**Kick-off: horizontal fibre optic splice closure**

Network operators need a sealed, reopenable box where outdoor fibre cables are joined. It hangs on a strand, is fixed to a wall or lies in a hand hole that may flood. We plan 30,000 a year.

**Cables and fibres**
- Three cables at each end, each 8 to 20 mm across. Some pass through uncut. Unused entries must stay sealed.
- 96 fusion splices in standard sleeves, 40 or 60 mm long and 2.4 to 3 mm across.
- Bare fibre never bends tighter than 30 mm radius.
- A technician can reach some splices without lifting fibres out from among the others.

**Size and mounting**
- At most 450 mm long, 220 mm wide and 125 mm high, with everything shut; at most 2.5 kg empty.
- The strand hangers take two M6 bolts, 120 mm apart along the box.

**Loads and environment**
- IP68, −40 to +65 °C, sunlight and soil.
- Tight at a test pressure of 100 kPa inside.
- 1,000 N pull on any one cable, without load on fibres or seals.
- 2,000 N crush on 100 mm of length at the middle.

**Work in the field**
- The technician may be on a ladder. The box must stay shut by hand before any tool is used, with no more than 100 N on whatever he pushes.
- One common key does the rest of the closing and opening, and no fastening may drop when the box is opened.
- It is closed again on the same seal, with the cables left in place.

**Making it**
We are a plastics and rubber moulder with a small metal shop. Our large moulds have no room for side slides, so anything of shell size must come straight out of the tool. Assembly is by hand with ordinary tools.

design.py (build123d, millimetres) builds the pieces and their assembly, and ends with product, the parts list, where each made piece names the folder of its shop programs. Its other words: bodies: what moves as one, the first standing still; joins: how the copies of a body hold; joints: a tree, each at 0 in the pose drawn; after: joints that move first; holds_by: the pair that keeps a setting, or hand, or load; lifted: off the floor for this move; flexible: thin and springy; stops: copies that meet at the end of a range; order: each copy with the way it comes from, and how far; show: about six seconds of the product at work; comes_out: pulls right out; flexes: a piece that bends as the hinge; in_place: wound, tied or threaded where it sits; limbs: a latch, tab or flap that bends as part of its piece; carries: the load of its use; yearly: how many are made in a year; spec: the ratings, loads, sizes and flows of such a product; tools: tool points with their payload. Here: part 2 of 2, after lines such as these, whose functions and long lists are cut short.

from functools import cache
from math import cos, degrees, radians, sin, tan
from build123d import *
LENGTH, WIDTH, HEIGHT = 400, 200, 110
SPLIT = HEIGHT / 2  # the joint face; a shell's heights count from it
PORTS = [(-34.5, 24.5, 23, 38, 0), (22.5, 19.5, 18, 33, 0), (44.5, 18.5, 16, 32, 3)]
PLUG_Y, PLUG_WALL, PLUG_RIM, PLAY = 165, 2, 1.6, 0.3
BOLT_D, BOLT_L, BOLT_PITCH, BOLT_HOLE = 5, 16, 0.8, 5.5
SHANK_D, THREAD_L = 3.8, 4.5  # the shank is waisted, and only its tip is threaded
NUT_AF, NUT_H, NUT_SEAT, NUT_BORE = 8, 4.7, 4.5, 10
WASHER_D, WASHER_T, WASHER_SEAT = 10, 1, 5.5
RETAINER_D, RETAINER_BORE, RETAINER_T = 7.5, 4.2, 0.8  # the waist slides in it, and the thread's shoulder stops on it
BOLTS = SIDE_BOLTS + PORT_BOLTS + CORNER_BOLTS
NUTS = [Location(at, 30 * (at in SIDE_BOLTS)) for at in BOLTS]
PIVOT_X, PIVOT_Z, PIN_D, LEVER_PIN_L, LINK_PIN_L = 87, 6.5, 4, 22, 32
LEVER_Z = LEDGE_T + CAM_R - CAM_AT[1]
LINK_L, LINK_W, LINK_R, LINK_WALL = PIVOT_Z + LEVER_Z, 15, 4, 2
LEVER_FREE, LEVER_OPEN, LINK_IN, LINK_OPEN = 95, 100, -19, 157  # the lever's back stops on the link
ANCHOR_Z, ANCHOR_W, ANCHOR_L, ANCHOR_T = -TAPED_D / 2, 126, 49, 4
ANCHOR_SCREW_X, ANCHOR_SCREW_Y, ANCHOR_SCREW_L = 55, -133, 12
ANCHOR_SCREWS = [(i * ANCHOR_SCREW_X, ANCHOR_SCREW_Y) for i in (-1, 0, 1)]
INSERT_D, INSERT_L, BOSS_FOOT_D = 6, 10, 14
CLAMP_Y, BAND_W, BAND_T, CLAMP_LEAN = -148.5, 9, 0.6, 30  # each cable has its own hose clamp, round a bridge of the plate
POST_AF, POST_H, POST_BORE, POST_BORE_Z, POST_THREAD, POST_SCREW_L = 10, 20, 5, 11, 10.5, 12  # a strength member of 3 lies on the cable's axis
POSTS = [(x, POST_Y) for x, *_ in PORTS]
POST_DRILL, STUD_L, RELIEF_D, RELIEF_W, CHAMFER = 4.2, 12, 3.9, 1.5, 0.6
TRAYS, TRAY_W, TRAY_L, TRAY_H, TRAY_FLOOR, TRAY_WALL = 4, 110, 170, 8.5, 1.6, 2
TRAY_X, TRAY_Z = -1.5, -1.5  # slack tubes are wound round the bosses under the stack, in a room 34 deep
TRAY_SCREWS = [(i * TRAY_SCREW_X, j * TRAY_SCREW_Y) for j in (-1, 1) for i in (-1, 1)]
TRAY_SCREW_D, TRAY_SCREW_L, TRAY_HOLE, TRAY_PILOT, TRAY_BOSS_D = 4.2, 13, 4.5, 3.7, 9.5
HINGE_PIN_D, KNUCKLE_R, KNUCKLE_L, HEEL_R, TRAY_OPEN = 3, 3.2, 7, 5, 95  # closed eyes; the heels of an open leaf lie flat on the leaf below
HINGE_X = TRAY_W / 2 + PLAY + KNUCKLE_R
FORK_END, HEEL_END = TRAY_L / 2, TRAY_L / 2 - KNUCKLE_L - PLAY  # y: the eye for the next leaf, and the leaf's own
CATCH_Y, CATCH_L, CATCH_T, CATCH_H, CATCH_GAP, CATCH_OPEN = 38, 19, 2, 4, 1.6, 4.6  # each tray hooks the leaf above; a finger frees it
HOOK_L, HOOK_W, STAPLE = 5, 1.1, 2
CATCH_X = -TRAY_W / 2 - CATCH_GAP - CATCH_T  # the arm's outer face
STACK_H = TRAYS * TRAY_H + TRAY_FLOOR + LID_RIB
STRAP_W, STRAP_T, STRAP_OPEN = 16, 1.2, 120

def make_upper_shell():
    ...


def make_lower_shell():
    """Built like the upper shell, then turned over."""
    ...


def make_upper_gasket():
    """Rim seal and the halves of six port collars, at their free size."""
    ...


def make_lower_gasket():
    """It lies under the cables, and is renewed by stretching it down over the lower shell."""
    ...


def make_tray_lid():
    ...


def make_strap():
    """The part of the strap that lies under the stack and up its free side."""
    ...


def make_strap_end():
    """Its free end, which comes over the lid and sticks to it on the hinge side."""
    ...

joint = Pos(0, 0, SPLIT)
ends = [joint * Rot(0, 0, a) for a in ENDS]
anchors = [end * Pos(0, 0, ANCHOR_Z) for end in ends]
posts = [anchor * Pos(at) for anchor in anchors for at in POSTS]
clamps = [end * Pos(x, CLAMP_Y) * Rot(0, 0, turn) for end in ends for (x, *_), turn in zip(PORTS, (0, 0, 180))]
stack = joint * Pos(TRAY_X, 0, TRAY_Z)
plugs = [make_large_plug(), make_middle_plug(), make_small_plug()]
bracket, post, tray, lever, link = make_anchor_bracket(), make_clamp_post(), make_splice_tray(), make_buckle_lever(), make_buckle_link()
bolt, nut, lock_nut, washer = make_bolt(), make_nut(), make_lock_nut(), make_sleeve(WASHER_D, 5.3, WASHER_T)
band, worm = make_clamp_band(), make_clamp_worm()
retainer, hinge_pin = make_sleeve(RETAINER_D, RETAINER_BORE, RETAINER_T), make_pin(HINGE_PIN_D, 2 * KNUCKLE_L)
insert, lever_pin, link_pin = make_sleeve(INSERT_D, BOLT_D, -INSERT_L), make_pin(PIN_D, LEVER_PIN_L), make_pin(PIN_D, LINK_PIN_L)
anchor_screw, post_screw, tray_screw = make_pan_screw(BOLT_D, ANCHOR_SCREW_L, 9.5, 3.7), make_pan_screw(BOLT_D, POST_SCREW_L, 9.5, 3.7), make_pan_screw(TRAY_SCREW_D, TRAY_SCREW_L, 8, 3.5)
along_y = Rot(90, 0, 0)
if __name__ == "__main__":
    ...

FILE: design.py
    assembly = Compound(children=[
        joint * make_lower_shell(),  # Lower shell-1
        joint * make_upper_shell(),  # Upper shell-1
        joint * make_lower_gasket(),  # Lower gasket-1
        joint * make_upper_gasket(),  # Upper gasket-1
        *[end * Pos(PORTS[0][0], -PLUG_Y) * along_y * plugs[0] for end in ends],  # Large plug
        *[end * Pos(PORTS[1][0], -PLUG_Y) * along_y * plugs[1] for end in ends],  # Middle plug
        *[end * Pos(PORTS[2][0], -PLUG_Y) * along_y * plugs[2] for end in ends],  # Small plug
        *[end * Pos(PIVOT_X, 0, LEVER_Z) * lever for end in ends],  # Buckle lever
        *[end * Pos(PIVOT_X, LINK_W / 2, LINK_L / 2 - PIVOT_Z) * along_y * link for end in ends],  # Buckle link
        *[end * Pos(PIVOT_X, LEVER_PIN_L / 2, LEVER_Z) * along_y * lever_pin for end in ends],  # Lever pin
        *[end * Pos(PIVOT_X, LINK_PIN_L / 2, -PIVOT_Z) * along_y * link_pin for end in ends],  # Link pin
        *[joint * Pos(x, y, -WASHER_SEAT - WASHER_T) * Rot(180, 0, 0) * bolt for x, y in BOLTS],  # Flange bolt
        *[joint * Pos(x, y, -WASHER_SEAT - WASHER_T) * washer for x, y in BOLTS],  # Flange washer
        *[joint * Pos(x, y, -RETAINER_T - PLAY) * retainer for x, y in BOLTS],  # Bolt retainer
        *[joint * at * Pos(0, 0, NUT_SEAT) * nut for at in NUTS],  # Flange nut
        *[anchor * bracket for anchor in anchors],  # Anchor bracket
        *[anchor * Pos(x, y, -ANCHOR_T) * insert for anchor in anchors for x, y in ANCHOR_SCREWS],  # Insert
        *[anchor * Pos(x, y) * anchor_screw for anchor in anchors for x, y in ANCHOR_SCREWS],  # Anchor screw
        *[at * band for at in clamps],  # Clamp band
        *[at * worm for at in clamps],  # Clamp worm
        *[at * post for at in posts],  # Clamp post
        *[at * Pos(0, 0, -ANCHOR_T) * Rot(180, 0, 0) * lock_nut for at in posts],  # Post nut
        *[at * Pos(0, 0, POST_H - POST_THREAD + POST_SCREW_L) * post_screw for at in posts],  # Post screw
        *[stack * Pos(0, 0, k * TRAY_H) * tray for k in range(TRAYS)],  # Splice tray
        *[stack * Pos(x, y, TRAY_FLOOR) * tray_screw for x, y in TRAY_SCREWS],  # Tray screw
        stack * Pos(0, 0, TRAYS * TRAY_H) * make_tray_lid(),  # Tray lid-1
        *[stack * Pos(HINGE_X, s * FORK_END, (k + 1) * TRAY_H) * Rot(90 * s, 0, 0) * hinge_pin for k in range(TRAYS) for s in (1, -1)],  # Hinge pin
        stack * make_strap(),  # Strap-1
        stack * make_strap_end(),  # Strap end-1
    ])


def copies(name, count, first=1):
    return [f"{name}-{k}" for k in range(first, first + count)]


def made(name, material, finish):
    return {name: {"folder": name.lower().replace(" ", "_"), "material": material, "finish": finish}}


UP, DOWN, BLACK, PALE, STEEL = [0, 0, 1], [0, 0, -1], "#20262c plastic", "#c9d8d2 rubber", "stainless steel"
HOSE_CLAMP = {"bought": f"worm-drive hose clamp 14-27, band {BAND_W} wide, stainless", "material": "stainless steel 304", "finish": STEEL}
SIDES = [(1, 1), (2, -1)]  # number of the copy, and its sign
PLUGS = ["Large plug", "Middle plug", "Small plug"]
STACK = copies("Splice tray", TRAYS)
LEAVES = [*STACK[1:], "Tray lid-1"]
CATCHES = [f"catch {k + 1}" for k in range(TRAYS)]
PAGES = ["base", "tray 2", "tray 3", "tray 4", "lid"]
HINGES = [[TRAY_X + HINGE_X, 0, SPLIT + TRAY_Z + (k + 1) * TRAY_H] for k in range(TRAYS)]
LIFT, BOLT_OUT = 200, BOLT_L - THREAD_L - WASHER_SEAT - WASHER_T + PLAY


def bolts_out(travel):
    return {f"bolt {k + 1}": 360 * travel / BOLT_PITCH for k in range(len(BOLTS))}


UNBOLTED = bolts_out(BOLT_OUT + LIFT)  # after 5.3 mm a bolt is off its nut and hangs in its retainer; the rest of the range is the cover leaving it
LEVERS_UP = {f"lever {k}": LEVER_FREE for k, _ in SIDES}
LINKS_OUT = {f"link {k}": 90 for k, _ in SIDES}
OPENED = UNBOLTED | LEVERS_UP | LINKS_OUT | {"cover": LIFT}

product = {
    "name": "Horizontal fibre optic splice closure, 3 in / 3 out, 96 fibres",
    "yearly": 30000,
    "pieces": {
        **made("Lower shell", "PC", BLACK),
        **made("Upper shell", "PC", BLACK),
        **made("Lower gasket", "silicone", PALE),
        **made("Upper gasket", "silicone", PALE),
        **made("Large plug", "PP", BLACK),
        **made("Middle plug", "PP", BLACK),
        **made("Small plug", "PP", BLACK),
        **made("Buckle lever", "PA6-GF30", BLACK),
        **made("Buckle link", "TPU", BLACK),
        **made("Anchor bracket", "stainless steel 304", STEEL),
        "Clamp post": {"folder": "clamp_post", "material": "brass C360", "finish": "brass", "threads": [
            {"male": True, "d": BOLT_D, "pitch": BOLT_PITCH, "from": [0, 0, -RELIEF_W], "to": [0, 0, -STUD_L]},
            {"male": False, "d": BOLT_D, "pitch": BOLT_PITCH, "from": [0, 0, POST_H], "to": [0, 0, POST_H - POST_THREAD]}]},
        **made("Splice tray", "ABS", "white plastic"),
        **made("Tray lid", "ABS", "white plastic"),
        **{name: {"bought": f"centre-grooved pin ISO 8742 {PIN_D} x {length}, stainless", "material": "stainless steel 303", "finish": STEEL}
           for name, length in (("Lever pin", LEVER_PIN_L), ("Link pin", LINK_PIN_L))},
        "Hinge pin": {"bought": f"half-length grooved pin ISO 8745 {HINGE_PIN_D} x {2 * KNUCKLE_L}, stainless", "material": "stainless steel 303", "finish": STEEL},
        "Flange bolt": {"bought": f"captive socket cap screw M5 x {BOLT_L}, shank waisted to {SHANK_D}, thread {THREAD_L} long, stainless", "material": "stainless steel 304", "finish": STEEL,
                        "threads": [{"male": True, "d": BOLT_D, "pitch": BOLT_PITCH, "from": [0, 0, THREAD_L - BOLT_L], "to": [0, 0, -BOLT_L]}]},
        "Flange washer": {"bought": "ISO7089 M5", "finish": STEEL},
        "Bolt retainer": {"bought": f"retaining washer for captive screws M5, {RETAINER_D} x {RETAINER_T}, nylon", "material": "PA6", "finish": "white plastic", "flexible": True},
        "Flange nut": {"bought": "ISO4032 M5", "finish": STEEL},
        "Insert": {"bought": f"INSERT M5x{INSERT_L}"},
        "Anchor screw": {"bought": f"ISO7045 M5x{ANCHOR_SCREW_L}", "finish": STEEL},
        "Post nut": {"bought": "ISO7040 M5", "finish": STEEL},
        "Post screw": {"bought": f"ISO7045 M5x{POST_SCREW_L}", "finish": STEEL},
        "Tray screw": {"bought": f"TAPPING {TRAY_SCREW_D}x{TRAY_SCREW_L}", "finish": STEEL},
        "Clamp band": {**HOSE_CLAMP, "flexible": True},
        "Clamp worm": HOSE_CLAMP,
        # one strap, as a lying part and a free end
        **{name: {"bought": "hook-and-loop strap 16 x 340", "material": "fabric", "finish": "black fabric", "grams": 2} for name in ("Strap", "Strap end")},
    },
    "bodies": {
        "base": ["Lower shell-1"],
        "cover": ["Upper shell-1", "Upper gasket-1", *copies("Flange nut", len(BOLTS))],
        **{f"bolt {k + 1}": [f"Flange bolt-{k + 1}", f"Flange washer-{k + 1}"] for k in range(len(BOLTS))},
        **{f"link {k}": [f"Buckle link-{k}", f"Link pin-{k}", f"Lever pin-{k}"] for k, _ in SIDES},
        **{f"lever {k}": [f"Buckle lever-{k}"] for k, _ in SIDES},
        **{page: [leaf, *copies("Hinge pin", 2, 2 * k + 3)] for k, (page, leaf) in enumerate(zip(PAGES[1:-1], LEAVES))},
        "lid": ["Tray lid-1"],
        "strap": ["Strap end-1"],
    },
    "joins": [
        *[[name, "Lower shell-1", "press"] for name in copies("Insert", 6)],  # heat-set; the knurl that melts 0.4 into the hole is left off
        *[[name, "Upper shell-1", "press"] for name in copies("Flange nut", len(BOLTS))],
        *[[name, f"Splice tray-{k // 2 + 1}", "press"] for k, name in enumerate(copies("Hinge pin", 2 * TRAYS))],
        *[[f"{pin}-{k}", f"Buckle link-{k}", "press"] for pin in ("Lever pin", "Link pin") for k, _ in SIDES],
        *[[name, f"Anchor bracket-{k // 3 + 1}", "clamp"] for k, name in enumerate(copies("Clamp band", 6))],
        ["Strap-1", "Splice tray-1", "tie"],  # wound round the whole stack
    ],
    "joints": [
        *[{"name": name, "type": "screw", "on": "cover", "moves": name, "at": [x, y, SPLIT], "axis": DOWN, "pitch": BOLT_PITCH, "range": [0, turn], "comes_out": True, "lifted": True}
          for (name, turn), (x, y) in zip(UNBOLTED.items(), BOLTS)],
        *[{"name": f"link {k}", "type": "hinge", "on": "base", "moves": f"link {k}", "at": [s * PIVOT_X, 0, SPLIT - PIVOT_Z], "axis": [0, s, 0], "range": [LINK_IN, LINK_OPEN],
           "after": {f"lever {k}": LEVER_FREE}, "holds_by": "hand"} for k, s in SIDES],
        *[{"name": f"lever {k}", "type": "hinge", "on": f"link {k}", "moves": f"lever {k}", "at": [s * PIVOT_X, 0, SPLIT + LEVER_Z], "axis": [0, -s, 0], "range": [0, LEVER_OPEN],
           "holds_by": "hand"} for k, s in SIDES],  # only while raised: shut, the link's pull keeps it past centre
        {"name": "cover", "type": "slide", "on": "base", "moves": "cover", "at": [0, 0, SPLIT], "axis": UP, "range": [0, LIFT], "comes_out": True, "holds_by": "hand", "after": UNBOLTED | LEVERS_UP | LINKS_OUT},
        {"name": "strap", "type": "hinge", "on": "base", "moves": "strap", "at": [TRAY_X - TRAY_W / 2 - STRAP_T, 0, SPLIT + TRAY_Z + STACK_H + STRAP_T / 2], "axis": [0, -1, 0], "range": [0, STRAP_OPEN],
         "flexes": "Strap end-1", "holds_by": ["Strap end-1", "Strap-1"], "after": OPENED},
        *[{"name": page, "type": "hinge", "on": below, "moves": page, "at": at, "axis": [0, 1, 0], "range": [0, TRAY_OPEN], "holds_by": [leaf, tray],
           "after": OPENED | {"strap": STRAP_OPEN, hook: CATCH_OPEN}} for below, page, at, leaf, tray, hook in zip(PAGES, PAGES[1:], HINGES, LEAVES, STACK, CATCHES)],
    ],
    "limbs": [{"name": hook, "of": tray, "box": [[CATCH_X - 2 * HOOK_W, CATCH_Y, TRAY_H - CATCH_H - 1], [-TRAY_W / 2 - PLAY, CATCH_Y + CATCH_L + 1, 2 * TRAY_H]],
               "at": [CATCH_X + CATCH_T / 2, CATCH_Y, TRAY_H], "axis": DOWN, "range": [0, CATCH_OPEN]} for hook, tray in zip(CATCHES, STACK)],
    "stops": [
        {"joint": "cover", "at": 0, "between": ["Upper shell-1", "Lower shell-1"]},
        *[{"joint": f"lever {k}", "at": at, "between": [f"Buckle lever-{k}", stop]} for k, _ in SIDES for at, stop in ((0, "Upper shell-1"), (LEVER_OPEN, f"Buckle link-{k}"))],
        *[{"joint": page, "at": TRAY_OPEN, "between": [leaf, below]} for page, leaf, below in zip(PAGES[1:], LEAVES, STACK)],
    ],

    "order": [
        {"put": ["Lower shell-1"]},
        {"put": copies("Insert", 6), "from": UP, "travel": 20},
        {"put": copies("Bolt retainer", len(BOLTS)), "from": UP, "travel": 10},
        {"put": ["Lower gasket-1"], "from": UP, "travel": 25},
        *[{"put": copies(plug, 2), "from": UP, "travel": 25} for plug in PLUGS],
        {"put": ["Splice tray-1"], "from": UP, "travel": 20},
        {"put": copies("Tray screw", 4), "from": UP, "travel": 30},
        *[step for k, leaf in enumerate(LEAVES) for step in (
            {"put": [leaf], "from": UP, "travel": 15},
            *[{"put": [f"Hinge pin-{2 * k + n}"], "from": [0, s, 0], "travel": 16} for n, s in SIDES])],
        {"put": ["Strap-1", "Strap end-1"], "in_place": "wound"},
        *[step for k, _ in SIDES for step in (
            {"group": f"anchor {k}", "steps": [
                {"put": [f"Anchor bracket-{k}"]},
                {"put": copies("Clamp post", 3, 3 * k - 2), "from": UP, "travel": 15},
                {"put": copies("Post nut", 3, 3 * k - 2), "from": DOWN, "travel": 15},
                {"put": copies("Post screw", 3, 3 * k - 2), "from": UP, "travel": 15},
                {"put": copies("Clamp band", 3, 3 * k - 2), "in_place": "opened"},
                {"put": copies("Clamp worm", 3, 3 * k - 2), "from": UP, "travel": 15}]},  # it comes on its band
            {"put": [f"@anchor {k}"], "from": UP, "travel": 40})],
        {"put": copies("Anchor screw", 6), "from": UP, "travel": 40},
        {"group": "cover", "steps": [{"put": ["Upper shell-1"]}, {"put": copies("Flange nut", len(BOLTS)), "from": UP, "travel": 60}, {"put": ["Upper gasket-1"], "from": DOWN, "travel": 25}]},
        {"put": ["@cover"], "from": UP, "travel": 50},
        {"put": copies("Flange washer", len(BOLTS)), "from": DOWN, "travel": 60},
        {"put": copies("Flange bolt", len(BOLTS)), "from": DOWN, "travel": 70},
        *[step for k, s in SIDES for step in (
            {"group": f"buckle {k}", "steps": [
                {"put": [f"Buckle lever-{k}"]},
                {"put": [f"Buckle link-{k}"], "from": [-s, 0, 0], "travel": 15},
                {"put": [f"Lever pin-{k}"], "from": [0, -1, 0], "travel": 30}]},
            {"put": [f"@buckle {k}"], "from": UP, "travel": 85},
            {"put": [f"Link pin-{k}"], "path": [[0, -LINK_PIN_L - 2, 0], [20 * s, 0, 0]]})],
    ],
    "show": [
        {"move": bolts_out(BOLT_OUT), "seconds": 0.7},
        {"move": LEVERS_UP, "seconds": 0.5},
        {"move": LINKS_OUT, "seconds": 0.4},
        {"move": {"cover": LIFT} | UNBOLTED, "seconds": 1},
        {"move": {"strap": STRAP_OPEN}, "seconds": 0.4},
        *[move for page, hook in zip(PAGES[:0:-1], CATCHES[::-1]) for move in (
            {"move": {hook: CATCH_OPEN}, "seconds": 0.1}, {"move": {page: TRAY_OPEN}, "seconds": 0.5}, {"move": {page: 0}, "seconds": 0.3}, {"move": {hook: 0}, "seconds": 0.1})][:-2],
    ],
    "carries": [{"on": ["Upper shell-1"], "newtons": 2000}],
    "spec": {
        "size": [LENGTH, WIDTH, HEIGHT], "grams": 2200, "ip": 68,
        "loads": [{"in": "Upper shell-1", "bar": 1}, {"on": "Clamp post-1", "newtons": 1000, "way": [0, -1, 0], "at": [*POSTS[0], SPLIT + ANCHOR_Z + POST_BORE_Z]}],
        "swap": {"pull": UP, "grip": "Upper shell-1", "release": "lever 1", "tools": True, "undo": copies("Flange bolt", len(BOLTS))},  # lever 2 is opened as well
    },
}
